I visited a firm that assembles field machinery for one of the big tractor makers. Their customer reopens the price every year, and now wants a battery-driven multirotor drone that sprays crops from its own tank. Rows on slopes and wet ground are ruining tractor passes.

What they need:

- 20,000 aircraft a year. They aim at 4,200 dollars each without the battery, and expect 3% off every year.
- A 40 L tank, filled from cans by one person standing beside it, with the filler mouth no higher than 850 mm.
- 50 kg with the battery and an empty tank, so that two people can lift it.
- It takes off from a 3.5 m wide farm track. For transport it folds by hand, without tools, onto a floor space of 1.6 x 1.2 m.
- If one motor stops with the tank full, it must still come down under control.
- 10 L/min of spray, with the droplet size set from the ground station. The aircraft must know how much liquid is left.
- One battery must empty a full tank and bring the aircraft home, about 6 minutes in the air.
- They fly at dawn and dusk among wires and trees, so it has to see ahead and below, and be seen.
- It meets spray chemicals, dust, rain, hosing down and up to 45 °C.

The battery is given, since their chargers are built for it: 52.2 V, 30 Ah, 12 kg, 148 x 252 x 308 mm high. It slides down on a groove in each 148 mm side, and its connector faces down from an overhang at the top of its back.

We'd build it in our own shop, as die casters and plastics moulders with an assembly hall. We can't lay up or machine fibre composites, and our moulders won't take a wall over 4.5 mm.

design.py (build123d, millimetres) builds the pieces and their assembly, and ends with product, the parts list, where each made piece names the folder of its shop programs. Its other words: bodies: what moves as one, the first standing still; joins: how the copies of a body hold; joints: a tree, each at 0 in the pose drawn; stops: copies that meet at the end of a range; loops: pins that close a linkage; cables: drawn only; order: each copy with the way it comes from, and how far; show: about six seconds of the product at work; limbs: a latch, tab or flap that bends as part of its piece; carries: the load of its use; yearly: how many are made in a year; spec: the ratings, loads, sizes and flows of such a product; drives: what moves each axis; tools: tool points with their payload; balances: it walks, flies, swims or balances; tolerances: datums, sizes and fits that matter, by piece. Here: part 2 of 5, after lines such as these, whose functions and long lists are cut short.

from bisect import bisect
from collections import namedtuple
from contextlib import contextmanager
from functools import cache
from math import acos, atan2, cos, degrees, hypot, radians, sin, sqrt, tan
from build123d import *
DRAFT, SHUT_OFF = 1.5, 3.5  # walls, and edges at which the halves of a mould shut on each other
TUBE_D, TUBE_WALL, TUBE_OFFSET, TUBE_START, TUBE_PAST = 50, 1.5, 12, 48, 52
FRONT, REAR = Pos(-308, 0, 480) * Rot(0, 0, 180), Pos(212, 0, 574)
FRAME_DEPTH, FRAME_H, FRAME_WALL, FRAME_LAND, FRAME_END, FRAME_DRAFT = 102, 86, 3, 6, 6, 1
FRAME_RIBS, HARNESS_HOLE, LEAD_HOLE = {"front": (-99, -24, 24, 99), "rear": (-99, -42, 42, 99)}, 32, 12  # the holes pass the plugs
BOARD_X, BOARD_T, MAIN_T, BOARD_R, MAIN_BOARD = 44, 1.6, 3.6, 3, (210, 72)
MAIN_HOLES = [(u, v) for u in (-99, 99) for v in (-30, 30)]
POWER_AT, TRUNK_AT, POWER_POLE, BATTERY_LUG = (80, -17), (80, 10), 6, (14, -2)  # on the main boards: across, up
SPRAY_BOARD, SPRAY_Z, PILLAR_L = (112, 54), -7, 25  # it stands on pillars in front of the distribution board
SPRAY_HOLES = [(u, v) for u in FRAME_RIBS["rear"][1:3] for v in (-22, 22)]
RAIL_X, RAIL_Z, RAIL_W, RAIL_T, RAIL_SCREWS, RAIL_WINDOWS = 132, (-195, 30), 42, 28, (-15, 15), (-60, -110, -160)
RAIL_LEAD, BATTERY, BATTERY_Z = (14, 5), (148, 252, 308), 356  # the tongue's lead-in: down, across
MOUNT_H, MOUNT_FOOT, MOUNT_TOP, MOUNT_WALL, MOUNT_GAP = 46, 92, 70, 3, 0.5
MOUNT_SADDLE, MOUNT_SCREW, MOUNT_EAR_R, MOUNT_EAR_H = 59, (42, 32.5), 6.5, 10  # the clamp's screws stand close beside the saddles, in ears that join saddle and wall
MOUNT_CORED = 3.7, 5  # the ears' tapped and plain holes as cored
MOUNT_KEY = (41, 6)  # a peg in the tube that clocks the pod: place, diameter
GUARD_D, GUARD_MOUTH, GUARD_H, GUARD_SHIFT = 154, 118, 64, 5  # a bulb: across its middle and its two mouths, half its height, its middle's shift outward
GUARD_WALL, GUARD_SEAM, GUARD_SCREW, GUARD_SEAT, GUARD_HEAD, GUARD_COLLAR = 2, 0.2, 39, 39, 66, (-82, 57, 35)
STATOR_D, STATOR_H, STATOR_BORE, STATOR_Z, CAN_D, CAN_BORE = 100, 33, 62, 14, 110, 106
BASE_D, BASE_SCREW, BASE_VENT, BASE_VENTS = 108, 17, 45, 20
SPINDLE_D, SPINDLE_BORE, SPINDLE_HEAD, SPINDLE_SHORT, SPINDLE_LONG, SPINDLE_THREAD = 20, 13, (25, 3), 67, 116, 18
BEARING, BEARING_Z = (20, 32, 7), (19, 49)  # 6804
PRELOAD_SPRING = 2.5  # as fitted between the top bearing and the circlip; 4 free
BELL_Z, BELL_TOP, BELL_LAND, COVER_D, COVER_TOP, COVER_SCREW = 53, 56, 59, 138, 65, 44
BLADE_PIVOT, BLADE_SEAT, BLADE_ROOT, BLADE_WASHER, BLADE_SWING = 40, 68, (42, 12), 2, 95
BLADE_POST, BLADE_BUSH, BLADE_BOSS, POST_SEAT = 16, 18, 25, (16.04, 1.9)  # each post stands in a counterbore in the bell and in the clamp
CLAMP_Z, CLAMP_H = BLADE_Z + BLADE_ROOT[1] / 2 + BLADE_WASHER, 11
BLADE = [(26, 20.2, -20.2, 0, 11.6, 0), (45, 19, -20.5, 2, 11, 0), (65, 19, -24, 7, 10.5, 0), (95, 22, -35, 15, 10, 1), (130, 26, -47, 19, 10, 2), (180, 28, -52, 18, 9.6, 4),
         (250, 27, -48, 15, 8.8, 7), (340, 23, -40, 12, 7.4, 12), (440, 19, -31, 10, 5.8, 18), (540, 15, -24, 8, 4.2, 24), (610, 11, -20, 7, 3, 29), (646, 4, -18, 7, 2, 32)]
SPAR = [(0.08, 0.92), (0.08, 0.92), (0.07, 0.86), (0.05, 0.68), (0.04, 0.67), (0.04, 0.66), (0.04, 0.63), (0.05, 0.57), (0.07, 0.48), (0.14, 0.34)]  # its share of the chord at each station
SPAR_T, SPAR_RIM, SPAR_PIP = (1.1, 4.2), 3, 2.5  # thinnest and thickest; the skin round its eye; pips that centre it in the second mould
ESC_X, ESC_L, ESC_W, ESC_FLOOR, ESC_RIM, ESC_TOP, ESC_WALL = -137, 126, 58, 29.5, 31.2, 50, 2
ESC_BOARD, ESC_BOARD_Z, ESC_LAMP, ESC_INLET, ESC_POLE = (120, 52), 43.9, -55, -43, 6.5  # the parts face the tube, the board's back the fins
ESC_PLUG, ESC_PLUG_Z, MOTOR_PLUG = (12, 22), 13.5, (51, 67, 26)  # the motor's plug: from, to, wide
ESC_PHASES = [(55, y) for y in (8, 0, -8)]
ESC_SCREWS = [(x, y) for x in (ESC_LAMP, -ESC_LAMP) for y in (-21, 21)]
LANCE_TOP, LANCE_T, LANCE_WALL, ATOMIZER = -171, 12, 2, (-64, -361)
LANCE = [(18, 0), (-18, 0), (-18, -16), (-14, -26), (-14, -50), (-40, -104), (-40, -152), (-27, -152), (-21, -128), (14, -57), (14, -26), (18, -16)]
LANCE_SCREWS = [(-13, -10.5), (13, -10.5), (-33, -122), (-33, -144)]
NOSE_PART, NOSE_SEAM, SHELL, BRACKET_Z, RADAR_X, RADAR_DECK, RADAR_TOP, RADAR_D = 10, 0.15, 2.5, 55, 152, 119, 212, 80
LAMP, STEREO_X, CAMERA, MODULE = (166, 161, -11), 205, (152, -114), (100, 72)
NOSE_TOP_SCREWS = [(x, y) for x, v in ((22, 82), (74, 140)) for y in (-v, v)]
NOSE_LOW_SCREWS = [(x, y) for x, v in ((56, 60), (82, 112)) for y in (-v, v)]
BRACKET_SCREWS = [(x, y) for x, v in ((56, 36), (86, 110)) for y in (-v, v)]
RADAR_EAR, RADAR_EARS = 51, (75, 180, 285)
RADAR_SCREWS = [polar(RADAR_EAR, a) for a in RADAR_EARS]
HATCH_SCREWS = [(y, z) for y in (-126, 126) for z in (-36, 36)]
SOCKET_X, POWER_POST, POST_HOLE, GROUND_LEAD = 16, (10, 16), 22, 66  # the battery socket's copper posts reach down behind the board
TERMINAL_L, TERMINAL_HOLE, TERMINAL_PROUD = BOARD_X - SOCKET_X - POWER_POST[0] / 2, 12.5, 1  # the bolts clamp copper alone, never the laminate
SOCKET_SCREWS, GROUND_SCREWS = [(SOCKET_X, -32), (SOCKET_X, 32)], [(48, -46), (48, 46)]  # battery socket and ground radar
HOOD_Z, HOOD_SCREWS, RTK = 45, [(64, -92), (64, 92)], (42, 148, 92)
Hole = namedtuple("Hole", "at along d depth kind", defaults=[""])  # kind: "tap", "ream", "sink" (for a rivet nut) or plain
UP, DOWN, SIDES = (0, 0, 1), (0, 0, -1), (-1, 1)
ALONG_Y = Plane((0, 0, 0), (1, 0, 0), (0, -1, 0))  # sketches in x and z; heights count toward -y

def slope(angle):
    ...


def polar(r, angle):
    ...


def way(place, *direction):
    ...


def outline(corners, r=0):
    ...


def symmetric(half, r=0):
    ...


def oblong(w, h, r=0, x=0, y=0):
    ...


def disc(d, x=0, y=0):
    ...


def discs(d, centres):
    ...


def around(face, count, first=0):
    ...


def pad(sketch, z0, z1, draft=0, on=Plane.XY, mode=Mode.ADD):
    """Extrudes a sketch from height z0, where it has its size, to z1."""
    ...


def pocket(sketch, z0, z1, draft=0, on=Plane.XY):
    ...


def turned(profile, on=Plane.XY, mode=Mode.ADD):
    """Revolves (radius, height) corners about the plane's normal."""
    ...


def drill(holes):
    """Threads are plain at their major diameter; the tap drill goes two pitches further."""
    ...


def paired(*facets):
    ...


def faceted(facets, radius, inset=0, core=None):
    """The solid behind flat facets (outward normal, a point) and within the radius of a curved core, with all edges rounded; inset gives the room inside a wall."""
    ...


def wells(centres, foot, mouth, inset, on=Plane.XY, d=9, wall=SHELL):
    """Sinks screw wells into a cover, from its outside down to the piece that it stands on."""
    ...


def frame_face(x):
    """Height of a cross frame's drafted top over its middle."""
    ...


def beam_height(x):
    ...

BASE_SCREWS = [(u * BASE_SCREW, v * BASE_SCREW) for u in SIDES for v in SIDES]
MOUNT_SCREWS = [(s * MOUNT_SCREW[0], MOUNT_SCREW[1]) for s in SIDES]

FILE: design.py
MOUNT_HOLES = [*[Hole((x, y, MOUNT_H), DOWN, 4, 11.5, "tap") for x, y in BASE_SCREWS],
               *[Hole((x, y, MOUNT_GAP), UP, 5.5, MOUNT_EAR_H) for x, y in MOUNT_SCREWS],
               *[Hole((x, -y, MOUNT_GAP), UP, 5, MOUNT_EAR_H + 1.5, "tap") for x, y in MOUNT_SCREWS],
               *[Hole((0, s * GUARD_SEAT, GUARD_SCREW), (0, -s, 0), 4, 10, "tap") for s in SIDES]]
MOUNT_WINDOWS = [outline([(-12, 7), (12, 7), (8, 27), (-8, 27)], 2.5), *[outline([(s * 17, 31), (s * 21, 13), (s * 28.5, 13), (s * 28.5, 21)], 1.5) for s in SIDES],
                 *[outline([(s * 22, 40), (s * 22, 32), (s * 28.5, 27), (s * 28.5, 40)], 1.5) for s in SIDES]]


def mount_cone(inset):
    octagon = lambda flats: outline([polar((flats / 2 - inset) / cos(radians(22.5)), 22.5 + 45 * k) for k in range(8)])
    with BuildPart() as cone:
        loft([Plane.XY.offset(MOUNT_GAP) * octagon(MOUNT_FOOT), Plane.XY.offset(MOUNT_H) * octagon(MOUNT_TOP)], ruled=True)
        if inset:
            split(bisect_by=Plane.XY.offset(MOUNT_H - inset - 1), keep=Keep.BOTTOM)
    return cone.part


def mount_casting():
    """One of the two lattice halves that clamp the tube between them."""
    with BuildPart() as mount:
        add(mount_cone(0))
        pad(oblong(11, 2 * GUARD_SEAT + 0.3, 2), 27, MOUNT_H, 1)
        pad(oblong(*(2 * (v + MOUNT_EAR_R) for v in MOUNT_SCREW), MOUNT_EAR_R), MOUNT_GAP, MOUNT_EAR_H, 2)
        pad(disc(MOUNT_SADDLE), 1 - TUBE_PAST, TUBE_PAST - 1, on=Plane.YZ)
        for s in SIDES:
            split(bisect_by=Plane((s * (TUBE_PAST - 1.2), 0, 0), z_dir=(s, 0, slope(DRAFT))), keep=Keep.BOTTOM)
        split(bisect_by=Plane.XY.offset(MOUNT_GAP), keep=Keep.TOP)
        add(mount_cone(MOUNT_WALL), mode=Mode.SUBTRACT)
        pad(discs(9, BASE_SCREWS), MOUNT_H - 2, MOUNT_H - 10, 3)
        pocket(disc(TUBE_D), -60, 60, on=Plane.YZ)
        pad(disc(MOUNT_KEY[1], MOUNT_KEY[0]), TUBE_D / 2 + 1, TUBE_D / 2 - TUBE_WALL - 1, 2)
        pocket(disc(SPINDLE_HEAD[0] + 0.5), MOUNT_H, MOUNT_H - 5, 2)
        pocket([disc(d, x, s * y) for x, y in MOUNT_SCREWS for s, d in zip(SIDES, MOUNT_CORED)], MOUNT_EAR_H, MOUNT_GAP, 3)
        for s in SIDES:
            pocket(MOUNT_WINDOWS, s * 50, s * 21, 1, ALONG_Y)
    return mount.part


def make_motor_mount():
    with BuildPart() as mount:
        add(mount_casting())
        drill(MOUNT_HOLES)
    return mount.part


GUARD_SCREWS = [(0, s * GUARD_SCREW) for s in SIDES]


def guard_ring(z, inset):
    """The bulb's section at this height; its sides are arcs."""
    bulge = (GUARD_D - GUARD_MOUTH) / 2
    arc = (GUARD_H ** 2 + bulge ** 2) / (2 * bulge)
    return Plane.XY.offset(z) * Rot(0, 0, 90) * disc(GUARD_D - 2 * (arc - sqrt((arc - inset) ** 2 - z ** 2)), 0, -GUARD_SHIFT * (1 - (z / GUARD_H) ** 2))


def guard_form(inset):
    """The bulb round the mount, with a collar over the controllers; a room runs past the open ends."""
    (back, wide, high), past = GUARD_COLLAR, 4 * bool(inset)
    with BuildPart() as guard:
        loft([guard_ring((GUARD_H + past) * k / 4, inset) for k in range(-4, 5)])
        pad(symmetric([(-wide + inset, high - 2 - inset), (20, high + 0.7 - inset)], 16 - inset), back - past, -20, on=Plane.YZ)
    return guard.part


def make_pod_guard():
    with BuildPart() as guard:
        add(guard_form(0))
        with BuildPart(mode=Mode.SUBTRACT):
            add(guard_form(GUARD_WALL))
            for centre in GUARD_SCREWS:  # pillars stand on the mount, so that the screws' heads lie flush
                turned([(0, GUARD_SEAT + 0.1), (4.3, GUARD_SEAT + 0.1), (4.7, GUARD_HEAD - 5), (5.8, GUARD_HEAD - 2), (6.1, GUARD_D / 2), (0, GUARD_D / 2)], Plane(ALONG_Y.location * Pos(*centre)), Mode.SUBTRACT)
        split(bisect_by=ALONG_Y.offset(GUARD_SEAM), keep=Keep.TOP)
        pocket(discs(8, GUARD_SCREWS), GUARD_HEAD, GUARD_D / 2, -1, ALONG_Y)
        pocket(discs(5, GUARD_SCREWS), GUARD_SEAT, GUARD_HEAD, 0.6, ALONG_Y)
    return guard.part


BASE_HOLES = [Hole((x, y, 0), UP, 4.5, 7) for x, y in BASE_SCREWS]
BASE_TOP, BASE_SEAT, BASE_SHOULDER = 42, STATOR_BORE - 0.06, 23


def base_casting():
    r, top = BASE_D / 2, BEARING_Z[0] + 0.5
    with BuildPart() as base:
        turned([(9.6, 0), (r, 0), (r - 0.3, 9), (r - 2.3, 9), (r - 2.7, 3), (33.5, 3), (33, STATOR_Z + 0.4), (31.9, STATOR_Z + 0.4), (31.3, BASE_TOP), (29, BASE_TOP), (27.8, 5),
                (14, 5), (13.4, top - 3), (BASE_SHOULDER / 2, top - 1), (BASE_SHOULDER / 2, top), (9.1, top)])
        pocket(around(disc(9, BASE_VENT), BASE_VENTS), 4, -1, 3)  # cooling air; three of them pass a phase lead each
    return base.part


def make_motor_base():
    r, seat, top = SPINDLE_D / 2, BASE_SEAT / 2, BEARING_Z[0]
    with BuildPart() as base:
        add(base_casting())
        turned([(0, -1), (r, -1), (r, top - 0.3), (r + 0.3, top), (16, top), (16, top + 2), (0, top + 2)], mode=Mode.SUBTRACT)
        turned([(seat, STATOR_Z), (36, STATOR_Z), (36, BASE_TOP + 0.5), (seat - 1, BASE_TOP + 0.5), (seat, BASE_TOP - 0.5)], mode=Mode.SUBTRACT)
        drill(BASE_HOLES)
    return base.part


CLIP_GROOVE, CLIP_Z, SPINDLE_PRESS = (19, 1.3), BELL_TOP + PRELOAD_SPRING, 0.04  # DIN 471, 20 x 1.2
THREAD_FROM, THREAD_RELIEF = SPINDLE_LONG - 14, (16.6, 3)
SPINDLE_KEY = Hole((SPINDLE_THREAD / 2, 0, THREAD_FROM + 7), (-1, 0, 0), 3, 4)  # clocks the spindle in the press, and seats the point of the lance's lock screw


def spindle_profile(length):
    """The outside, from the tip to the head."""
    r, t, tight = SPINDLE_D / 2, SPINDLE_THREAD / 2, (SPINDLE_D + SPINDLE_PRESS) / 2
    tip = [(r - 0.6, length), (r, length - 1)] if length == SPINDLE_SHORT else [(t - 0.8, length), (t, length - 0.8), (t, THREAD_FROM - 3), (r - 0.5, THREAD_FROM - 3), (r, THREAD_FROM - 4)]
    return [*tip, (r, BEARING_Z[0] - 0.5), (tight, BEARING_Z[0] - 1.5), (tight, 0), (SPINDLE_HEAD[0] / 2, 0), (SPINDLE_HEAD[0] / 2, -SPINDLE_HEAD[1])]


def spindle(length):
    with BuildPart() as shaft:
        turned([*spindle_profile(length), (SPINDLE_BORE / 2, -SPINDLE_HEAD[1]), (SPINDLE_BORE / 2, length)])
        turned([(CLIP_GROOVE[0] / 2, CLIP_Z), (12, CLIP_Z), (12, CLIP_Z + CLIP_GROOVE[1]), (CLIP_GROOVE[0] / 2, CLIP_Z + CLIP_GROOVE[1])], mode=Mode.SUBTRACT)
        if length == SPINDLE_LONG:
            root, low = THREAD_RELIEF[0] / 2, THREAD_FROM - THREAD_RELIEF[1]
            turned([(root, low), (12, low), (12, THREAD_FROM), (root, THREAD_FROM)], mode=Mode.SUBTRACT)
            drill([SPINDLE_KEY])
    return shaft.part


def make_upper_spindle():
    return spindle(SPINDLE_SHORT)


def make_lower_spindle():
    return spindle(SPINDLE_LONG)  # ends in M18 x 1 for the lance or the antenna


def make_stator():
    with BuildPart() as stator:
        pad(disc(STATOR_BORE + 10), STATOR_Z, STATOR_Z + STATOR_H)
        pad(around(symmetric([(35, 1.5), (47.5, 1.5), (48.3, 3.5), (STATOR_D / 2 - 0.1, 3.5)]), 36), STATOR_Z, STATOR_Z + STATOR_H)
        low, high = STATOR_Z - 4, STATOR_Z + STATOR_H + 4
        turned([(36.5, low + 2), (38.5, low), (46, low), (48, low + 2), (48, high - 2), (46, high), (38.5, high), (36.5, high - 2)])  # the winding
        pocket(disc(STATOR_BORE), 0, 60)
    return stator.part


def make_magnet_ring():
    with BuildPart() as ring:
        turned([(CAN_BORE / 2, STATOR_Z - 1), (CAN_D / 2, STATOR_Z - 1), (CAN_D / 2, BELL_Z), (CAN_BORE / 2, BELL_Z), (CAN_BORE / 2, STATOR_Z + STATOR_H),
                (STATOR_D / 2 + 0.6, STATOR_Z + STATOR_H), (STATOR_D / 2 + 0.6, STATOR_Z), (CAN_BORE / 2, STATOR_Z)])
    return ring.part


PIVOTS, COVER_SCREWS = [(s * BLADE_PIVOT, 0) for s in SIDES], [(0, s * COVER_SCREW) for s in SIDES]
BELL_D, BELL_SPIGOT, BELL_LIP, BELL_SEAT = 130, CAN_BORE - 0.06, 48, BEARING[1] - 0.02  # the bearing seats are N6, drawn at the middle of the band
GUSSET_T, GUSSET_Y, GUSSET_FOOT, GUSSET_TOE = 4, 6, (18, 39), 37  # two under each blade, clear of base and stator
BELL_HOLES = [*[Hole((x, y, BLADE_SEAT - POST_SEAT[1]), DOWN, 8, 15.7, "tap") for x, y in PIVOTS], *[Hole((x, y, BELL_LAND), DOWN, 3, 7.5, "tap") for x, y in COVER_SCREWS]]


def bell_casting():
    low, r = BEARING_Z[0], BELL_D / 2
    with BuildPart() as bell:
        turned([(14.9, low), (19.2, low), (20.2, BELL_Z - 2), (22, BELL_Z), (50.2, BELL_Z), (50.6, BELL_LIP), (53.3, BELL_LIP), (53.5, BELL_Z - 0.4), (r, BELL_Z - 0.4), (r - 0.05, BELL_TOP), (14.2, BELL_TOP)])
        pad([oblong(24, 21, 3, s * (BLADE_PIVOT - 10)) for s in SIDES], BELL_TOP - 1, BELL_LAND, 3)  # carries each blade's lift to the hub
        with BuildPart():  # gussets take the blades' bending from the web into the hub
            pad([oblong(2 * GUSSET_TOE, GUSSET_T, 0, 0, s * GUSSET_Y) for s in SIDES], BELL_Z, GUSSET_FOOT[1], 2)
            turned([GUSSET_FOOT, (GUSSET_TOE, BELL_Z), (GUSSET_FOOT[0], BELL_Z)], mode=Mode.INTERSECT)
        pad(discs(9, COVER_SCREWS), BELL_TOP - 1, BELL_LAND, 3)
        pad(discs(BLADE_BOSS, PIVOTS), BELL_TOP - 1, BLADE_SEAT, 3)
        pocket(discs(6.2, PIVOTS), BLADE_SEAT, BELL_Z - 1, 2)
        vents = around(disc(15.6, hypot(BASE_SCREW, BASE_SCREW) + 3.7), 4, 45) + around(disc(11, 31), 2, 90)
        pocket(vents, BELL_TOP + 1, BELL_Z - 2.5, 3)  # cooling air; the larger ones pass the motor's four screws and their key
    return bell.part


def make_motor_bell():
    r, wide, spigot = BELL_SEAT / 2, BEARING[2], BELL_SPIGOT / 2
    with BuildPart() as bell:
        add(bell_casting())
        for mouth, s in ((BEARING_Z[0], 1), (BELL_TOP, -1)):
            turned([(0, mouth), (r + 0.4, mouth), (r, mouth + s * 0.4), (r, mouth + s * wide), (0, mouth + s * wide)], mode=Mode.SUBTRACT)
        turned([(spigot - 1, BELL_LIP - 0.5), (70, BELL_LIP - 0.5), (70, BELL_Z), (spigot, BELL_Z), (spigot, BELL_LIP + 0.5)], mode=Mode.SUBTRACT)
        pocket(discs(POST_SEAT[0], PIVOTS), BLADE_SEAT, BLADE_SEAT - POST_SEAT[1])
        drill(BELL_HOLES)
    return bell.part


def make_cooling_cover():
    """A radial fan that draws air through the winding. Its middle roofs the bearing, and runs close round the spindle."""
    with BuildPart() as cover:
        pad(disc(COVER_D), COVER_TOP - 2, COVER_TOP, 1)
        pad([Rot(0, 0, 7.5 + 15 * k) * oblong(17, 1.5, 0, 60) for k in range(24)], COVER_TOP - 2, BELL_TOP, 1)
        pad(discs(7.5, COVER_SCREWS), COVER_TOP - 2, BELL_LAND, 1)
        pocket([disc(SPINDLE_D + 1), *discs(BLADE_BOSS + 0.5, PIVOTS), *discs(3.7, COVER_SCREWS), *around(disc(3.5, COVER_SCREW + 3), 4, 45)], COVER_TOP + 0.5, BELL_TOP - 0.5, 1)
    return cover.part


CHORD, SPAR_CHORD = [0, 0.04, 0.12, 0.3, 0.5, 0.75, 1], [0, 0.2, 0.45, 0.7, 1]
FULLNESS = [0, 0.55, 0.9, 1, 0.66, 0.24, 0]  # a full nose and a thin tail keep the mass forward, against flutter
BLADE_EDGE, BLADE_CAMBER, BLADE_GATE = 1.0, 0.04, 0.5 - BLADE_ROOT[0] / 2  # the gate lies on a flat behind the eye
SPAR_GATE = (4, 3)

BLADE_EYE = Hole((0, 0, BLADE_ROOT[1] / 2), DOWN, BLADE_BUSH - 0.05, BLADE_ROOT[1] + 1, "ream")


def blade_section(station, c, spin):
    """A point of the camber line at this share of the chord, and the thickness there."""
    x, nose, tail, angle, thick, rise = station
    camber, edge, y = BLADE_CAMBER * (nose - tail) * min(1, angle / 12), max(BLADE_EDGE, 13 - x / 7), nose + (tail - nose) * c
    k = min(bisect(CHORD, c), len(CHORD) - 1)
    full = FULLNESS[k - 1] + (FULLNESS[k] - FULLNESS[k - 1]) * (c - CHORD[k - 1]) / (CHORD[k] - CHORD[k - 1])
    return Vector(x, spin * y, rise + y * slope(angle) + 4 * camber * c * (1 - c)), edge + (thick - edge) * full


def blade_line(station, face, spin):
    """Points of a section from nose to tail: face 1 is the upper side, -1 the lower, 0 the camber line."""
    return [at + (0, 0, face * thick / 2) for at, thick in (blade_section(station, c, spin) for c in CHORD)]


def spar_line(station, share, face, spin):
    points = (blade_section(station, share[0] + (share[1] - share[0]) * c, spin) for c in SPAR_CHORD)
    return [at + (0, 0, face * min(max(thick / 2 - 1.1, SPAR_T[0]), SPAR_T[1]) / 2) for at, thick in points]


def aerofoil(lower, upper, shares):
    return Face(Wire([Edge.make_spline(upper, parameters=shares), Edge.make_line(upper[-1], lower[-1]), Edge.make_spline(lower, parameters=shares), Edge.make_line(lower[0], upper[0])]))


def blade_root(inset):
    wide, long = BLADE_ROOT[0] - 2 * inset, BLADE[0][0] + 1
    return ((disc(wide) + oblong(long, wide, 0, long / 2)) - oblong(10, wide, 0, BLADE_GATE + inset - 5)).face()


@cache
def blade_form(spin):
    with BuildPart() as part:
        extrude(blade_root(0), BLADE_ROOT[1] / 2, both=True, taper=1)
        loft([aerofoil(*[blade_line(station, face, spin) for face in SIDES], CHORD) for station in BLADE])
    return part.part


@cache
def spar_form(spin):
    """Its pips stand past the blade's faces."""
    rows = [*[(station, share, c) for station, share in zip(BLADE[3:], SPAR[3:-1]) for c in (0.2, 0.8)], (BLADE[len(SPAR) - 1], SPAR[-1], 0.5)]
    pip = pad(disc(SPAR_PIP, -3), -7, 7, mode=Mode.PRIVATE)
    with BuildPart() as part:
        extrude(blade_root(SPAR_RIM), SPAR_T[1] / 2 + 0.1, both=True, taper=1)
        loft([aerofoil(*[spar_line(station, share, face, spin) for face in SIDES], SPAR_CHORD) for station, share in zip(BLADE, SPAR)], ruled=True)
        add([Pos(blade_section(station, start + (end - start) * c, spin)[0]) * pip for station, (start, end), c in rows])
    return part.part


def spar_moulding(spin):
    with BuildPart() as part:
        add(spar_form(spin))
        add(blade_form(spin), mode=Mode.INTERSECT)
    return part.part


def spar(spin):
    with BuildPart() as part:
        add(spar_moulding(spin))
        drill([BLADE_EYE])
    return part.part


def spar_scar():
    """What is left of the spar's gate; the skin covers it."""
    return pad(oblong(*SPAR_GATE), BLADE_GATE + SPAR_RIM - 0.12, BLADE_GATE + SPAR_RIM + 1, on=Plane.YZ, mode=Mode.PRIVATE)


def whole_blade(spin):
    with BuildPart() as part:
        add(blade_form(spin))
        drill([BLADE_EYE])
    return part.part


def blade(spin):
    with BuildPart() as part:
        add(whole_blade(spin))
        add(spar_form(spin), mode=Mode.SUBTRACT)
        add(spar_scar(), mode=Mode.SUBTRACT)
    return part.part


def make_spar_ccw():
    return spar(1)


def make_spar_cw():
    return spar(-1)


def make_blade_ccw():
    return blade(1)


def make_blade_cw():
    return blade(-1)


CLAMP_BOSS, CLAMP_STOPS = 8, [(u * (BLADE_PIVOT - BLADE_ROOT[0] / 2 - 6), v * 22) for u in SIDES for v in SIDES]


def clamp_casting():
    shape = lambda inset: symmetric([(-56 + inset, 11 - inset / 2), (-20, 29 - inset), (20, 29 - inset), (56 - inset, 11 - inset / 2)], 10 - inset)
    with BuildPart() as clamp:
        pad(shape(0), 0, CLAMP_H, 2)
        pocket(shape(3), CLAMP_H + 0.5, 3.5, 3)
        pad(discs(20, PIVOTS), 3, CLAMP_BOSS, 3)
        pad(disc(31), 3, CLAMP_H, 3)
        pad(discs(8.2, CLAMP_STOPS), 0, -8, 2)  # the folded blades stop here
        pocket([disc(25), *discs(9, PIVOTS)], CLAMP_H + 1, -1, 2)
    return clamp.part


def make_blade_clamp():
    with BuildPart() as clamp:
        add(clamp_casting())
        pocket(discs(POST_SEAT[0], PIVOTS), 0, POST_SEAT[1])
    return clamp.part


CARRIER_EAR, CARRIER_GAP = 31, 0.4


def make_controller_carrier():
    """One of two saddles that clamp the tube; its flat back closes the controller's case."""
    with BuildPart() as carrier:
        pad(oblong(ESC_L + 1.2, ESC_W + 1.2, 6), CARRIER_GAP, ESC_FLOOR, 1)
        pad([oblong(10, 14, 3, 0, s * (CARRIER_EAR + 0.5)) for s in SIDES], CARRIER_GAP, 8, 1)
        pocket(oblong(ESC_L - 3.4, ESC_W - 3.4, 4), CARRIER_GAP, ESC_FLOOR - 2.3, 1)
        fillet(carrier.edges(Select.LAST).group_by(Axis.Z)[-1], 1.2)
        pad(discs(7, ESC_SCREWS), ESC_FLOOR - 1, ESC_BOARD_Z, 1)
        pocket(disc(TUBE_D), -ESC_L, ESC_L, on=Plane.YZ)
        pocket(oblong(ESC_PLUG[0] + 0.1, ESC_PLUG[1] + 0.1, 4, ESC_INLET), 26, 31)
        pocket(discs(2.45, ESC_SCREWS), ESC_BOARD_Z, ESC_FLOOR + 1, 0.5)
        pocket([disc(3.8, 0, CARRIER_EAR + 2.5), disc(2.8, 0, -CARRIER_EAR - 2.5)], 0, 9)
    return carrier.part


ESC_SINK, ESC_PAD_Z, ESC_PAD_T, ESC_SQUEEZE = oblong(35, 42, 3, 32), ESC_BOARD_Z + BOARD_T, 1, 0.2  # behind all six transistors and their shunts
ESC_OUTLET = outline([(s * (MOTOR_PLUG[2] / 2 + k), z) for s, k, z in ((-1, 0.55, ESC_RIM - 1), (1, 0.55, ESC_RIM - 1), (1, 0.05, ESC_BOARD_Z), (-1, 0.05, ESC_BOARD_Z))])
ESC_GASKET_T = 2.5  # the case's rim squeezes it by a third


def make_thermal_pad():
    with BuildPart() as gap_pad:
        pad(ESC_SINK, ESC_PAD_Z, ESC_PAD_Z + ESC_PAD_T)
    return gap_pad.part


def make_controller_gasket():
    with BuildPart() as gasket:
        pad(oblong(ESC_L, ESC_W, 6), ESC_FLOOR, ESC_FLOOR + ESC_GASKET_T)
        pocket(oblong(ESC_L - 2 * ESC_WALL, ESC_W - 2 * ESC_WALL, 4), ESC_FLOOR, ESC_TOP)
    return gasket.part


def make_controller_case():
    with BuildPart() as case:
        pad(oblong(ESC_L, ESC_W, 6), ESC_RIM, ESC_TOP, DRAFT)
        fillet(case.edges().group_by(Axis.Z)[-1], 1.5)
        pad([oblong(2.2, ESC_W - 4.5, 0, ESC_LAMP + 12 + 5.5 * k) for k in range(16)], ESC_TOP - 0.5, ESC_TOP + 6, 3)
        pad(oblong(14, 28, 3, ESC_L / 2 - 10), ESC_TOP - 0.5, ESC_TOP + 2.5, 20)
        pocket(oblong(ESC_L - 2 * ESC_WALL, ESC_W - 2 * ESC_WALL, 4), ESC_RIM, ESC_TOP - ESC_WALL, 2)
        pad(ESC_SINK, ESC_TOP - 1, ESC_PAD_Z + ESC_PAD_T - ESC_SQUEEZE, 3)
        pad(discs(7.2, ESC_SCREWS), ESC_TOP - 1, ESC_PAD_Z, 2)
        pocket([*discs(3.6, ESC_SCREWS), oblong(7, 22, 2, ESC_LAMP)], ESC_TOP + 0.5, ESC_BOARD_Z, 2)
        pocket(ESC_OUTLET, ESC_L / 2 - 4, ESC_L / 2 + 1, on=Plane.YZ)
    return case.part


def make_controller_plug():
    """It stands from the board through the carrier into the tube, where its leads leave toward the hinge."""
    with BuildPart() as body:
        pad(oblong(*ESC_PLUG, 4, ESC_INLET), ESC_PLUG_Z, ESC_BOARD_Z)
        chamfer(body.edges().group_by(Axis.Z)[0], 1)
    return body.part


def make_motor_plug():
    """Its socket's collar fills the notch in the case's end."""
    start, end, wide = MOTOR_PLUG
    with BuildPart() as body:
        pad(oblong(wide, 10, 3, 0, ESC_BOARD_Z - 5), start, end, on=Plane.YZ)
        pad(ESC_OUTLET, ESC_L / 2 - 3, ESC_L / 2, on=Plane.YZ)
        split(bisect_by=Plane.XY.offset(ESC_RIM), keep=Keep.TOP)
    return body.part


def make_lamp_lens():
    with BuildPart() as lens:
        pad(oblong(14, 54, 5), 0, 2, DRAFT)
        pad(oblong(13, 34, 4), 1, 8, 5)
        fillet(lens.edges().group_by(Axis.Z)[-1], 2.5)
        pocket(oblong(9, 30, 2), 0, 6, 5)
        pocket([disc(3.3, 0, y) for _, y in ESC_SCREWS[:2]], -1, 3)
    return lens.part


# ---------------------------------------------------------------- spray lance

COUPLING_L = -LANCE_TOP - MOUNT_H - THREAD_FROM + 3
COUPLING_D, COUPLING_NECK, COUPLING_BEAD, COUPLING_GRIP, COUPLING_END = 32, 17, 19.5, 15, -18
COUPLING = [(COUPLING_BEAD / 2, COUPLING_END), (COUPLING_BEAD / 2, -COUPLING_GRIP), (COUPLING_NECK / 2, -COUPLING_GRIP), (COUPLING_NECK / 2, 0),
            (COUPLING_D / 2 + 0.5, 0), (COUPLING_D / 2 + 0.5, COUPLING_L - 2), (COUPLING_D / 2 - 1.5, COUPLING_L)]
COUPLING_BAR = [polar(COUPLING_D / 2 - deep, 20 * k + a) for k in range(18) for deep, a in ((0, -6), (0, 6), (1, 10))]  # a fluted extrusion, for the hand
COUPLING_TAP, LANCE_PEG = 20, (5, -7.5)  # a peg in each half of the lance keys it to the neck: diameter, height
COUPLING_LOCK = -LANCE_TOP - MOUNT_H - SPINDLE_KEY.at[2]
LOCK_D, LOCK_L, LOCK_TIP = 4, 8, 1  # ISO 4027, with a point of 90 degrees
LOCK_TOP = (SPINDLE_THREAD - SPINDLE_KEY.d + LOCK_TIP) / 2 + LOCK_L
COUPLING_HOLES = [Hole((COUPLING_D / 2, 0, COUPLING_LOCK), (-1, 0, 0), LOCK_D, 9, "tap"), Hole((0, COUPLING_NECK / 2, LANCE_PEG[1]), (0, -1, 0), LANCE_PEG[0], COUPLING_NECK + 1)]


def make_lance_coupling():
    r, t = SPINDLE_BORE / 2, SPINDLE_THREAD / 2
    with BuildPart() as coupling:
        turned([*COUPLING, (t, COUPLING_L), (t, COUPLING_L - COUPLING_TAP), (t - 0.5, COUPLING_L - COUPLING_TAP), (t - 0.5, COUPLING_L - COUPLING_TAP - 3), (r, COUPLING_L - COUPLING_TAP - 3), (r, COUPLING_END)])
        pad(outline(COUPLING_BAR), COUPLING_END, COUPLING_L, mode=Mode.INTERSECT)
        drill(COUPLING_HOLES)
    return coupling.part


LANCE_ROOM = [(16, -2.3), (-16, -2.3), (-16, -15.6), (-12, -25.6), (-12, -50.5), (-38, -104.5), (-38, -150), (-28.6, -150), (-22.9, -127.3), (12, -56.5), (12, -25.6), (16, -15.6)]
LANCE_FIN, LANCE_HOSE, LANCE_GAP = 3.9, (-8, -102), 0.3


def lance_ports():
    """Openings in the seam: the coupling's neck, the atomizer's fin, its lead and its hose."""
    rod = lambda d, at, along: Solid.make_cylinder(d / 2, 20, Plane(at, z_dir=along).offset(-10))
    return [Solid.make_cylinder(COUPLING_NECK / 2, COUPLING_GRIP + 3, Plane((0, 2, 0), z_dir=(0, -1, 0))), Solid.make_box(16, 38, LANCE_FIN, Plane((-44, -154, -LANCE_FIN / 2))),
            rod(7, (-34, -93, 0), (-1, -0.4, 0)), Pos(*LANCE_HOSE) * Rot(0, 0, -26) * extrude(oblong(12.6, 26.6), 5, both=True, taper=SHUT_OFF, mode=Mode.PRIVATE)]


def lance_half(side):
    """y is up, and the seam lies in z = 0. The screws pass through the half on +z."""
    with BuildPart() as half:
        pad(outline(LANCE, 6), 0, LANCE_T, 2)
        fillet(half.edges().group_by(Axis.Z)[-1], 5)
        with BuildPart(mode=Mode.SUBTRACT) as room:
            pad(outline(LANCE_ROOM, 4), 0, LANCE_T - LANCE_WALL, 2)
            fillet(room.edges().group_by(Axis.Z)[-1], 3)
            pocket([oblong(40, 2, 0, 0, y) for y in (LANCE_PEG[1], 1.2 - COUPLING_GRIP)], LANCE_T, 0, 1)  # ribs that grip the coupling
        pad(discs(7, LANCE_SCREWS), LANCE_T - 3, 0, 1)
        pad(discs(7, LANCE_SCREWS), LANCE_T - 3, LANCE_T + 0.3, 1)
        pocket(discs(3.4 if side > 0 else 2.4, LANCE_SCREWS), -1, LANCE_T + 1, 0.6)
        add(lance_ports(), mode=Mode.SUBTRACT)
        pad(disc(LANCE_PEG[0] - 0.05, 0, LANCE_PEG[1]), LANCE_T - 1, SPINDLE_BORE / 2 + 0.1, 0.6)
        split(bisect_by=Plane.XY.offset(LANCE_GAP), keep=Keep.TOP)
        if side < 0:
            mirror(about=Plane.XY, mode=Mode.REPLACE)
    return half.part


def make_lance_cover():
    return lance_half(1)


def make_lance_body():
    return lance_half(-1)


ATOMIZER_H, ATOMIZER_INLET = 60, polar(28.5, 60)
ATOMIZER_SCREWS = [Rot(0, 0, s * 115) * Pos(21.65 - z / 100, 0, z) * Rot(0, 90, 0) for s in SIDES for z in (14, 52)]
HOSE_D, STEM_TOP = 8, 19
ATOMIZER_HOLES = [Hole((x - ATOMIZER[0], 3, y + LANCE_TOP - ATOMIZER[1]), (0, -1, 0), 3.2, 6) for x, y in LANCE_SCREWS[2:]]
ATOMIZER_HOLES += [Hole(p.position, way(p, *DOWN), 3.2, 4) for p in ATOMIZER_SCREWS]


def fin_section(wall, tip, thick):
    """The fin flares into the housing's wall."""
    half = [(tip, thick / 2), (wall - 0.5, thick / 2), (wall - 0.5, thick / 2 + 1.9), (wall - 1.4, thick / 2 + 1.9)]
    fin = outline([*half, *[(x, -y) for x, y in reversed(half)]])
    return fin.fillet_2d(1.8, [v for v in fin.vertices() if v.X < wall and abs(v.Y) < thick / 2 + 1])


def atomizer_moulding():
    with BuildPart() as housing:
        turned([(4, 0), (35, 0), (35.2, -5), (37.2, -5), (37, 2.5), (21.6, 2.5), (21, ATOMIZER_H), (18.8, ATOMIZER_H), (18.2, 2.5), (4, 2.5)])
        fillet([e for e in housing.edges().filter_by(GeomType.CIRCLE) if round(e.radius, 1) in (18.2, 21.6, 35, 37)], 1.2)
        loft([Plane.XY.offset(z) * fin_section(wall, tip, thick) for z, wall, tip, thick in ((2, 21.6, 36, 4.5), (ATOMIZER_H, 21, 35.2, 3.4))], ruled=True)
        pad(oblong(11, 3.4, 0, 29.7), ATOMIZER_H, ATOMIZER_H + 13, 0.5)
        turned([(0, 2), (HOSE_D / 2 + 0.1, 2), (HOSE_D / 2 - 0.05, STEM_TOP - 1), (HOSE_D / 2 - 0.5, STEM_TOP), (0, STEM_TOP)], Plane(ATOMIZER_INLET))  # stem for an 8 mm push-in port, ISO 14743
        pocket(disc(5.3, *ATOMIZER_INLET), -1, STEM_TOP + 1, 0.6)
    return housing.part


def make_atomizer_housing():
    with BuildPart() as housing:
        add(atomizer_moulding())
        drill(ATOMIZER_HOLES)
    return housing.part


VALVE_PORT, VALVE_COIL, VALVE_TOP = (20, 26), polar(3, 60), 54


def make_anti_drip_valve():
    """Shut, it keeps the tank from draining through the idle pump. It opens before the pump starts, so that the line's air escapes and the pump floods."""
    reach, high = VALVE_PORT
    with BuildPart() as valve:
        turned([(0, 5), (6, 5), (6, 15), (6.5, 16), (6.5, high + 7), (0, high + 7)])
        pad(disc(12, 0, high), 0, reach, on=Plane.YZ)
        pad(disc(18, *VALVE_COIL), high + 7, VALVE_TOP)
        turned([(0, 5), (HOSE_D / 2 - 0.02, 5), (HOSE_D / 2 - 0.02, STEM_TOP), (2.5, STEM_TOP), (2.5, high + 3), (0, high + 3)], mode=Mode.SUBTRACT)
        turned([(0, 0), (2.4, 0), (2.4, 7), (HOSE_D / 2, 7), (HOSE_D / 2, reach), (0, reach)], Plane((0, 0, high), z_dir=(1, 0, 0)), Mode.SUBTRACT)
    return valve.part


FEED_RIM, FEED_MOUTH = (35.15, -5), 7.5


def make_feed_cone():
    """It closes the housing's skirt from below, and leads the liquid inward to a ring round the disc's hub."""
    r, low = FEED_RIM
    with BuildPart() as cone:
        turned([(r - 1.4, 0), (r - 0.15, -1.3), (r, low), (FEED_MOUTH + 1.7, -9), (FEED_MOUTH + 1.6, -11.5), (FEED_MOUTH, -11.5), (FEED_MOUTH + 0.1, -7.5), (r - 2.4, -3.6), (r - 2.2, 0)])
    return cone.part


DISC_Z, DISC_SHAFT = -16, 5


def shaft_with_flat(d):
    return (disc(d) & oblong(d, d + 2, 0, -0.45)).face()


def make_atomizer_disc():
    with BuildPart() as plate:
        pad(disc(68), DISC_Z, DISC_Z + 2, 2)
        pad(disc(10), DISC_Z + 1, -2.5, 1)
        pad(around(Pos(24, 0) * Rot(0, 0, 25) * oblong(17, 1.2), 24), DISC_Z + 1.5, DISC_Z + 4.5, 2)  # vanes
        pocket(shaft_with_flat(DISC_SHAFT + 0.22), -2.5, DISC_Z - 1, 0.6)
    return plate.part


def make_atomizer_motor():
    with BuildPart() as motor:
        turned([(3.55, 2.5), (17, 2.5), (18.1, 3.6), (18.7, ATOMIZER_H + 0.2), (21, ATOMIZER_H + 0.2), (21, ATOMIZER_H + 5), (17, ATOMIZER_H + 9), (0, ATOMIZER_H + 9), (0, 50), (8.5, 50), (8.5, 14), (3.55, 14)])
        drill([Hole(p.position, way(p, *DOWN), 3, 10) for p in ATOMIZER_SCREWS])
    return motor.part


def make_atomizer_rotor():
    with BuildPart() as rotor:
        turned([(0, -2.5), (3.5, -2.5), (3.5, 14.1), (8, 14.1), (8, 49.9), (0, 49.9)])
        pad(shaft_with_flat(DISC_SHAFT), DISC_Z + 0.5, -2.5)
        pad(disc(4), DISC_Z - 6, DISC_Z + 0.5)
    return rotor.part


def make_radio_antenna():
    with BuildPart() as antenna:
        turned([(9, 0), (11.5, 0), (11.5, 19), (6, 28), (4.5, 96), (3, 99), (0, 99), (0, 18), (9, 18)])
    return antenna.part


# ---------------------------------------------------------------- nose

NOSE_WIDE = [((-1, 0, 0.04), (2, 0, 44)), ((0, 0, 1), (0, 0, 92)), ((0.5, 0, 1), (118, 0, 92)), ((1, 0, 0.62), (172, 0, 34)), ((1, 0, 0.03), (173, 0, NOSE_PART)),
             *paired(((0, 1, 0.04), (0, 191, NOSE_PART)), ((-0.22, 1, 0.04), (2, 174, 44)), ((0, 0.32, 1), (0, 96, 92)), ((0, 1, 0.9), (0, 189, 52)))]
NOSE_SNOUT = [((-1, 0, 0.5), (40, 0, 96)), ((0, 0, 1), (0, 0, 96)), ((0.72, 0, 1), (168, 0, 96)), ((1, 0, 0.16), (228, 0, NOSE_PART)),
              *paired(((1, 1.1, 0.1), (226, 46, NOSE_PART)), ((0, 1, 0.2), (0, 112, NOSE_PART)), ((0.5, 0.6, 1), (150, 72, 92)))]
CHIN_WIDE = [((-1, 0, -0.2), (30, 0, -44)), ((0, 0, -1), (0, 0, -90)), ((0.5, 0, -1), (102, 0, -90)), ((1, 0, -0.03), (173, 0, NOSE_PART)),
             *paired(((0, 1, -0.04), (0, 191, NOSE_PART)), ((-1.2, 1, -0.1), (92, 189, -44)), ((0, 0.65, -1), (0, 132, -90)))]
CHIN_SNOUT = [((-1, 0, -0.1), (110, 0, 0)), ((0.35, 0, -1), (140, 0, -76)), ((1, 0, -0.9), (224, 0, -22)), ((1, 0, -0.08), (228, 0, NOSE_PART)),
              *paired(((1, 1.1, -0.1), (226, 46, NOSE_PART)), ((0, 1, -0.3), (0, 112, NOSE_PART)))]
STEREO_BASE, NOSE_CLEAR = 57, 45.5


def nose_form(inset, up):
    """The upper (1) or lower (-1) half of the nose, reaching past its parting."""
    past = ((0, 0, -up), (0, 0, NOSE_PART - up * 30))
    with BuildPart() as nose:
        for facets, radius in zip((NOSE_WIDE, NOSE_SNOUT) if up > 0 else (CHIN_WIDE, CHIN_SNOUT), (8, 7)):
            add(faceted([*facets, past], radius, inset))
        wells(NOSE_TOP_SCREWS if up > 0 else NOSE_LOW_SCREWS, up * NOSE_CLEAR, up * 110, inset)
    return nose.part


def nose_notches(up):
    """Openings that start at the parting: for the frame, the lamps and the stereo eyes."""
    start, lean = NOSE_PART - up * 12, slope(SHUT_OFF)
    gate = lambda y, w, h, r: outline([(y + s * (w / 2 + (h - high) * lean), NOSE_PART + up * high) for s, high in ((-1, -12), (1, -12), (1, h), (-1, h))], r)
    frame = outline([(-40, start), (FRAME_DEPTH + 1 + abs(up * NOSE_CLEAR - start) * lean, start), (FRAME_DEPTH + 1, up * NOSE_CLEAR), (-40, up * NOSE_CLEAR)])
    return [pad(frame, -210, 210, on=ALONG_Y, mode=Mode.PRIVATE),
            *[pad(gate(s * LAMP[1], 42, 38 + up * (LAMP[2] - NOSE_PART), 6), 160, 185, on=Plane.YZ, mode=Mode.PRIVATE) for s in SIDES],
            *[pad(gate(s * STEREO_BASE, 23, 12, 8), 192, 240, on=Plane.YZ, mode=Mode.PRIVATE) for s in SIDES]]


def nose_cover(up):
    centres = NOSE_TOP_SCREWS if up > 0 else NOSE_LOW_SCREWS
    with BuildPart() as cover:
        add(nose_form(0, up))
        add(nose_form(SHELL, up), mode=Mode.SUBTRACT)
        split(bisect_by=Plane.XY.offset(NOSE_PART + up * NOSE_SEAM), keep=Keep.TOP if up > 0 else Keep.BOTTOM)
        add(nose_notches(up), mode=Mode.SUBTRACT)
        for x, y in centres:
            pad(disc(10, x, y), up * (NOSE_CLEAR + 0.5), up * frame_face(x + 5))
        pocket(discs(4.5, centres), up * 40, up * 50)
        if up > 0:
            pocket(disc(RADAR_D + 14, RADAR_X), 100, 56, 1)
            pocket([oblong(4, 44, 1.5, x, s * 128) for x in (102, 110, 118) for s in SIDES], 95, 62, 1)  # vents
        else:
            pocket(oblong(64, 48, 7, CAMERA[0]), -95, -40, 1)
            pocket([oblong(3.5, 26, 1.5, 70, y) for y in (-34, 0, 34)], -95, -80, 1)  # drains
    return cover.part


def make_nose_top():
    return nose_cover(1)


def make_nose_bottom():
    return nose_cover(-1)


LAMP_LUG, STEREO_LUG, POST_EAR = 116, 176, 30
BRACKET_UNDER = BRACKET_Z - 3
LAMP_SCREWS = [(LAMP_LUG, s * LAMP[1] + v) for s in SIDES for v in (-6, 6)]
STEREO_SCREWS = [(STEREO_LUG + 12, s * 9) for s in SIDES]
POST_SCREWS = [(CAMERA[0], s * POST_EAR) for s in SIDES]
MODULE_SCREWS = [(MODULE[0] + u * 40, s * MODULE[1]) for s in SIDES for u in SIDES]
BRACKET_HOLES = [*[Hole((x, y, BRACKET_Z), DOWN, 3, 4.5, "tap") for x, y in MODULE_SCREWS + POST_SCREWS + [(RADAR_X + u, v) for u, v in RADAR_SCREWS]],
                 *[Hole((x, y, BRACKET_Z), DOWN, 3.4, 4) for x, y in LAMP_SCREWS + STEREO_SCREWS], Hole((RADAR_X, 0, BRACKET_Z), DOWN, LEAD_HOLE, 4)]


def bracket_outline(k):
    """k: how far inside the rim."""
    return symmetric([(48 + k, 86 - k), (78 + k, 120 - k), (104 + k, 120 - k), (104 + k, 175 - k), (128 - k, 175 - k), (128 - k, 92 - k), (150 - k, 80 - k), (197 - k, 26 - k / 2)], 4)


def bracket_casting():
    with BuildPart() as bracket:
        pad(bracket_outline(0), BRACKET_Z - 8, BRACKET_Z, 2)
        pocket(bracket_outline(2.5), BRACKET_Z - 8.5, BRACKET_UNDER, 3)
        for x, y in BRACKET_SCREWS:
            pad(disc(11, x, y), BRACKET_UNDER + 0.5, frame_face(x + 5), 3)
        pocket(discs(5.2, BRACKET_SCREWS), FRAME_H / 2, BRACKET_Z + 0.5, 2)
        pocket([*[oblong(22, 22, 5, 113, s * 41) for s in SIDES], oblong(30, 44, 6, 82)], BRACKET_Z + 0.5, BRACKET_UNDER - 1, 3)
    return bracket.part


def make_nose_bracket():
    with BuildPart() as bracket:
        add(bracket_casting())
        drill(BRACKET_HOLES)
    return bracket.part


RADAR_H, RADAR_MOTOR_SCREWS = RADAR_DECK - BRACKET_Z, [(0, -12), (0, 12)]


def make_radar_base():
    r, foot = RADAR_D / 2, RADAR_D / 2 + 6
    with BuildPart() as base:
        turned([(foot - 2.3, 0), (foot, 0), (r, RADAR_H), (r - 2.1, RADAR_H), (r - 2.2, RADAR_H + 6), (LEAD_HOLE / 2, RADAR_H + 6), (LEAD_HOLE / 2, RADAR_H + 3.7), (r - 4.3, RADAR_H + 3.7), (r - 4.2, RADAR_H - 2), (r - 2.6, RADAR_H - 4.5)])
        fillet(base.faces().filter_by(Plane.XY).sort_by(Axis.Z)[-2].outer_wire().edges(), 1.1)
        pad([Rot(0, 0, a) * oblong(11, 10, 2, RADAR_EAR - 1.5) for a in RADAR_EARS], 0, SHELL)
        pocket(around(oblong(4, 9, 0, r + 2.9), 4), RADAR_H - 22, RADAR_H - 2, -1)  # finger flutes
        pocket(discs(3.4, RADAR_SCREWS), -1, 3)
        pocket(discs(3.4, RADAR_MOTOR_SCREWS), RADAR_H, RADAR_H + 7)
    return base.part


def make_radar_dome():
    high = RADAR_TOP - RADAR_DECK
    with BuildPart() as dome:
        pad(disc(RADAR_D), 0, high, 1)
        fillet(dome.edges().group_by(Axis.Z)[-1], 7)
        offset(amount=-2, openings=dome.faces().sort_by(Axis.Z)[0])
    return dome.part


def make_radar_motor():
    with BuildPart() as motor:
        turned([(0, 0), (20, 0), (20, 14), (6.05, 14), (6.05, 4), (0, 4)])
        pocket(discs(3, RADAR_MOTOR_SCREWS), 0, 8)
    return motor.part


def make_radar_array():
    with BuildPart() as array:
        turned([(0, 4.05), (6, 4.05), (6, 14.5), (20, 14.5), (20, 18), (0, 18)])
        pad(oblong(10, 60, 2), 18, 76)
        pad([oblong(9, 9, 0, 13 * u - 19.5, 27 + 13 * v) for u in range(4) for v in range(4)], 5, 5.6, on=Plane.YZ)
    return array.part


YOKE_TOP, YOKE_SCREWS = 33, [(-22, 0), (22, 0)]
POST_H = BRACKET_UNDER - CAMERA[1] - YOKE_TOP


def make_camera_post():
    with BuildPart() as post:
        pad(oblong(62, 46, 7), 0, -POST_H, 1)
        fillet(post.edges().group_by(Axis.Z)[0], 2)
        pad(oblong(12, 2 * POST_EAR + 9, 4), 0, -2.5, 1)
        pocket(oblong(57.6, 41.6, 5), 0, 2.3 - POST_H, 1)
        fillet(post.edges(Select.LAST).group_by(Axis.Z)[0], 1.2)
        pad(discs(6.5, YOKE_SCREWS), 2 - POST_H, 9 - POST_H, 1)
        pocket([disc(LEAD_HOLE), *discs(2.3, YOKE_SCREWS)], -POST_H - 1, 10 - POST_H)
        pocket(discs(3.4, [(0, s * POST_EAR) for s in SIDES]), -3, 1)
        add(post_notch(), mode=Mode.SUBTRACT)
    return post.part


def post_notch():
    """Lets the radar's and the camera's leads out toward the board."""
    return pad(outline([(-12, 1), (12, 1), (8, -60), (-8, -60)]), -36, -22, on=Plane.YZ, mode=Mode.PRIVATE)


def make_camera_yoke():
    with BuildPart() as yoke:
        pad(oblong(54, 30, 6), YOKE_TOP - 3, YOKE_TOP)
        pad(oblong(28, 66, 4, 0, -8), YOKE_TOP - 4, YOKE_TOP)
        for y0, y1 in ((18.5, 42), (-25, -18.5)):  # the tilt motor, and the idle bearing
            pad([disc(38), oblong(28, YOKE_TOP - 1, 0, 0, YOKE_TOP / 2 - 0.5)], y0, y1, on=ALONG_Y)
        pocket(disc(8.1), -23, 30, on=ALONG_Y)
        pocket(discs(3.2, YOKE_SCREWS), YOKE_TOP - 4, YOKE_TOP + 1)
    return yoke.part


def make_camera():
    with BuildPart() as camera:
        Box(34, 36, 32)
        fillet(camera.edges(), 4)
        pad(disc(8), -22.9, 29.9, on=ALONG_Y)
        turned([(0, 16), (12, 16), (12, 21), (10, 21), (9, 19), (0, 20.5)], Plane.YZ)
    return camera.part


def make_twin_lamp():
    top, back = BRACKET_UNDER - LAMP[2], LAMP_LUG - LAMP[0]
    with BuildPart() as lamp:
        pad(oblong(40, 74, 7), -12, 9, on=Plane.YZ)
        chamfer(lamp.edges().group_by(Axis.X)[-1], 2)
        for z in (-17, 17):
            turned([(0, 8), (6, 7), (9, 4.5), (11, 9.5), (0, 9.5)], Plane((0, 0, z), z_dir=(1, 0, 0)), Mode.SUBTRACT)
        pad([oblong(2, 56, 0, y) for y in (-16, -11, 11, 16)], -22, -12, on=Plane.YZ)
        pad(outline([(-11, 18), (-11, 32), (back + 6, 44), (back + 6, top), (back - 6, top), (back - 6, 34)]), -9.5, 9.5, on=ALONG_Y)
        pocket([disc(3, back, v) for v in (-6, 6)], top - 8, top)
    return lamp.part


def make_stereo_bar():
    top = BRACKET_UNDER - NOSE_PART
    with BuildPart() as bar:
        pad(oblong(2 * STEREO_BASE + 21, 22, 10), -14, -4, on=Plane.YZ)
        for s in SIDES:
            turned([(0, -5), (10.4, -5), (10.4, 8), (8, 8), (7, 6), (0, 7.5)], Plane((0, s * STEREO_BASE, 0), z_dir=(1, 0, 0)))
        pad(oblong(8, 28, 2, STEREO_SCREWS[0][0] - STEREO_X), -8, top)
        pocket([disc(3, x - STEREO_X, y) for x, y in STEREO_SCREWS], top - 8, top)
    return bar.part


def make_finned_module():
    """A sealed wedge whose finned face slopes down toward the nose."""
    face = Plane(Pos(0, 0, 15) * Rot(0, 12, 0))
    with BuildPart() as module:
        pad(oblong(70, 36, 5), 0, 30)
        split(bisect_by=face, keep=Keep.BOTTOM)
        pad([oblong(2, 28, 0, 6.5 * k) for k in range(-4, 5)], -1, 6, on=face)
        pad(oblong(88, 12, 5), 0, 3)
        pocket([disc(3.4, u * 40) for u in SIDES], -1, 4)
    return module.part


# ---------------------------------------------------------------- tail

# The tail's shell, by its control points: half of its outline, from the top; and its rows: x, shares of that outline's width and height
TAIL_OUTLINE = [(0, 80), (180, 80), (248, 70), (177, 40), (178, -90), (265, -40), (175, -65), (0, -65)]
TAIL_ROWS = [(8, 1.02, 1.05), (100, 1.01, 1.03), (135, 1, 1.02), (148, 0.99, 0.9), (156, 0.72, 0.36), (156, 0.2, 0.08)]
TAIL_MIDDLE, LEG_NOTCH = 14, (116, 88)  # the height of its crown; the notches round the leg sockets: from the middle, from the web

@cache
def tail_form(inset):
    """Hatch and hood are cut from this one rounded shell; a room runs past its open front."""
    (start, *_), (end, *_), wide, high = TAIL_ROWS[0], TAIL_ROWS[-1], 200, (TAIL_OUTLINE[0][1] - TAIL_OUTLINE[-1][1]) / 2
    front = start - 2 * bool(inset)
    nets = [[[(front + (x - start) * (end - inset - front) / (end - start), s * y * across * (1 - inset / wide), TAIL_MIDDLE + (z - TAIL_MIDDLE) * up * (1 - inset / high))
              for y, z in TAIL_OUTLINE] for x, across, up in TAIL_ROWS] for s in SIDES]
    ends = [Face(Wire([Edge.make_bezier(*net[row]) for net in nets])) for row in (0, -1)]
    return Solid(Shell([*[Face.make_bezier_surface(net) for net in nets], *ends]))


def hatch_form(inset):
    with BuildPart() as hatch:
        add(tail_form(inset))
        wells(HATCH_SCREWS, FRAME_DEPTH, TAIL_ROWS[-1][0] + 1, inset, Plane.YZ, 8.2)
    return hatch.part


def hatch_notches():
    """For the frame and the hood, and for the leg sockets. What is left under the frame is the hatch's chin."""
    side, back = LEG_NOTCH
    frame = outline([(-20, 120), (FRAME_DEPTH, 120), (FRAME_DEPTH, -HOOD_Z - 0.3), (-20, -HOOD_Z - 7)])
    legs = [outline([(-20, s * (side - 14)), (back, s * side), (FRAME_DEPTH - 2, s * 230), (-20, s * 230)], 14) for s in SIDES]
    return [pad(frame, -230, 230, on=ALONG_Y, mode=Mode.PRIVATE), *[pad(notch, -100, 0, mode=Mode.PRIVATE) for notch in legs]]


def make_tail_hatch():
    with BuildPart() as hatch:
        add(hatch_form(0))
        add(hatch_form(SHELL), mode=Mode.SUBTRACT)
        add(hatch_notches(), mode=Mode.SUBTRACT)
        pocket([oblong(38, 3, 1.2, 50 * k - 75, -52) for k in range(4)], 142, FRAME_DEPTH + 8, 1, Plane.YZ)  # drains
        pocket(discs(4.5, HATCH_SCREWS), FRAME_DEPTH - 1, FRAME_DEPTH + 4, on=Plane.YZ)
    return hatch.part


def hood_form(inset):
    k = inset
    with BuildPart() as hood:
        pad(symmetric([(44 + k, 50 + k), (10 + k, 58 + k), (10 + k, 184 - k), (FRAME_DEPTH - 0.5 - k, 185 - k)], 9), HOOD_Z, RTK[2], 1)
        add(tail_form(k), mode=Mode.INTERSECT)
        split(bisect_by=Plane.XZ, keep=Keep.BOTTOM)
        fillet([e for e in hood.edges() if e.bounding_box().min.Z > HOOD_Z + 1 and e.center().Y > 1], 3.7 - k)
        mirror(about=Plane.XZ)
        pad([disc(52 - 2 * k, RTK[0], s * RTK[1]) for s in SIDES], RTK[2] - 34, RTK[2] - k, 6)
        fillet(hood.edges().group_by(Axis.Z)[-1], 1.2 if inset else 2.5)
        wells(HOOD_SCREWS, HOOD_Z, 100, inset)
    return hood.part


def make_tail_hood():
    with BuildPart() as hood:
        add(hood_form(0))
        add(hood_form(SHELL), mode=Mode.SUBTRACT)
        pad(discs(9, HOOD_SCREWS), HOOD_Z + 0.5, frame_face(HOOD_SCREWS[0][0] + 4.5))
        pocket(discs(4.5, HOOD_SCREWS), 40, 50)
        pocket([disc(12.5, RTK[0], s * RTK[1]) for s in SIDES], RTK[2] - 4, RTK[2] + 1)
    return hood.part


def make_satellite_antenna():
    with BuildPart() as antenna:
        pad(disc(39), 0, 32, 3)
        fillet(antenna.edges().group_by(Axis.Z)[-1], 3)
        pad(disc(12), 0, -11)
    return antenna.part


def make_ground_radar():
    with BuildPart() as radar:
        pad(oblong(70, 80, 10), 0, 16, 6)
        fillet(radar.edges().group_by(Axis.Z)[-1], 4)
        pad(oblong(16, 104, 7), 0, 4)
        pocket([disc(4.5, 0, y) for _, y in GROUND_SCREWS], -1, 5)
    return radar.part


SOCKET_BLADES = [4.5 * k for k in range(-4, 5)]


def make_battery_socket():
    with BuildPart() as socket:
        pad(oblong(26, 76, 5), 0, 4)
        pad(oblong(24, 52, 3), 4, 14)
        pad([oblong(14, 1.5, 0, 0, y) for y in SOCKET_BLADES], 14, 26)
        plumb, poles, lug = Rot(0, FRAME_DRAFT, 0), [s * BATTERY_LUG[0] for s in SIDES], BATTERY_LUG[1] - frame_face(SOCKET_X)
        pad([disc(POST_HOLE - 1, 0, y) for y in poles], 1, -9)  # insulating collars
        pad([oblong(*POWER_POST, 1, 0, y) for y in poles], 0, lug - 10, on=Plane(plumb))
        pocket([disc(8, y, lug) for y in poles], -6, 6, on=Plane(plumb * Plane.YZ.location))
        pocket([disc(4.5, 0, y) for _, y in SOCKET_SCREWS], -1, 5)
    return socket.part


def make_battery():
    deep, wide, high = BATTERY
    hang = beam_height(RAIL_X) + RAIL_Z[1] - 6 - BATTERY_Z
    latches = [beam_height(RAIL_X) + v + 6.8 - BATTERY_Z for v in RAIL_WINDOWS]
    socket = REAR.position.X + SOCKET_X - RAIL_X
    with BuildPart() as pack:
        pad(oblong(deep, wide, 16), 0, high)
        chamfer(pack.edges().group_by(Axis.Z)[0] + pack.edges().group_by(Axis.Z)[-1], 6)
        pad(oblong(60, 84, 8, socket - 10), high - 32, high - 2)
        pocket([oblong(18, 1.5, 0, socket, y) for y in SOCKET_BLADES], high - 33, high - 17)
        for s in SIDES:
            pocket(oblong(22.6, 14.8, 0, 0, -s * wide / 2), -1, hang)
            pocket(oblong(28, 20, 0, 0, -s * wide / 2), 0, 12, 15)  # the groove's flared mouth
            pad([oblong(9.6, 12, 3.8, 0, z) for z in latches], s * (wide / 2 - 8.5), s * (wide / 2 - 6.2), on=ALONG_Y)  # sprung pawls, freed at the handle
            pocket([oblong(7, 130, 3, 20 * k, 95) for k in range(-4, 5)], s * (deep / 2 - 2.5), s * (deep / 2 + 1), on=Plane.YZ)  # cooling flutes
        pad(outline([(-80, high - 9), (80, high - 9), (62, high + 34), (-62, high + 34)], 4), -11, 11, on=Plane.YZ)  # handle
        pocket(outline([(-62, high), (62, high), (53, high + 23), (-53, high + 23)], 4), -12, 12, on=Plane.YZ)
        pad(disc(16, 40, -70), high, high + 2)  # power switch
    return pack.part


def board(size, thick, holes):
    with BuildPart() as laminate:
        pad(oblong(*size, BOARD_R), 0, thick)
        pocket(holes, -1, thick + 1)
    return laminate.part


def main_holes():
    return discs(3.2, MAIN_HOLES) + discs(4.3, [(s * x, y + pole * POWER_POLE) for x, y in (POWER_AT, TRUNK_AT) for s in SIDES for pole in SIDES])


def make_controller_board():
    return board(ESC_BOARD, BOARD_T, discs(3.2, [*ESC_SCREWS, *ESC_PHASES, *[(ESC_INLET, s * ESC_POLE) for s in SIDES]]))


def make_distribution_board():
    return board(MAIN_BOARD, MAIN_T, main_holes() + [disc(TERMINAL_HOLE, s * BATTERY_LUG[0], BATTERY_LUG[1]) for s in SIDES] + [disc(3.2, u, SPRAY_Z + v) for u, v in SPRAY_HOLES])


def make_cable_board():
    return board(MAIN_BOARD, MAIN_T, main_holes())


def make_spray_board():
    return board(SPRAY_BOARD, BOARD_T, discs(3.2, SPRAY_HOLES))


POWER_PLUG, SIGNAL_PLUG = (28, 24, 20), (11, 20)  # off their sockets, both pass every hole on their leads' way


def make_power_plug():
    """A keyed socket with its sealed elbow plug in it; the leads leave toward +x."""
    long, wide, high = POWER_PLUG
    with BuildPart() as body:
        pad(oblong(long - 3, wide - 3, 3), 0, 6)
        pad(oblong(long, wide, 4), 6, high)
        chamfer(body.edges().group_by(Axis.Z)[-1], 1)
        pad(oblong(3, 4, 0, -long / 2), 2, high - 6)
    return body.part


def make_signal_plug():
    r, high = SIGNAL_PLUG[0] / 2, SIGNAL_PLUG[1]
    with BuildPart() as body:
        turned([(0, 0), (r - 0.5, 0), (r - 0.5, 6), (r, 6), (r, 14), (r - 2, high), (0, high)])
    return body.part


def make_supply_plug():
    wide, high = SIGNAL_PLUG
    with BuildPart() as body:
        pad(oblong(wide - 1, wide + 2, 3), 0, 6)
        pad(oblong(wide, wide + 3, 3.5), 6, high)
        chamfer(body.edges().group_by(Axis.Z)[-1], 2)
    return body.part


def make_battery_terminal():
    neck, top = TERMINAL_HOLE / 2 - 0.05, TERMINAL_L + MAIN_T + TERMINAL_PROUD
    with BuildPart() as sleeve:
        turned([(4.2, 0), (9, 0), (9, TERMINAL_L), (neck, TERMINAL_L), (neck, top), (4.2, top)])
    return sleeve.part


def make_line_plug():
    r, half = SIGNAL_PLUG[0] / 2, SIGNAL_PLUG[1]
    with BuildPart() as pair:
        turned([(0, -half), (r - 2, -half), (r - 0.5, -14), (r - 0.5, 0), (r, 0), (r, 14), (r - 2, half), (0, half)])
    return pair.part


# ---------------------------------------------------------------- tank and pumps

LEAN = slope(DRAFT)
TANK_CHEEKS = paired(((0.04, 1, 0.03), (0, 208, 0)), ((-LEAN, 1, 0.03), (0, 208, 0)))
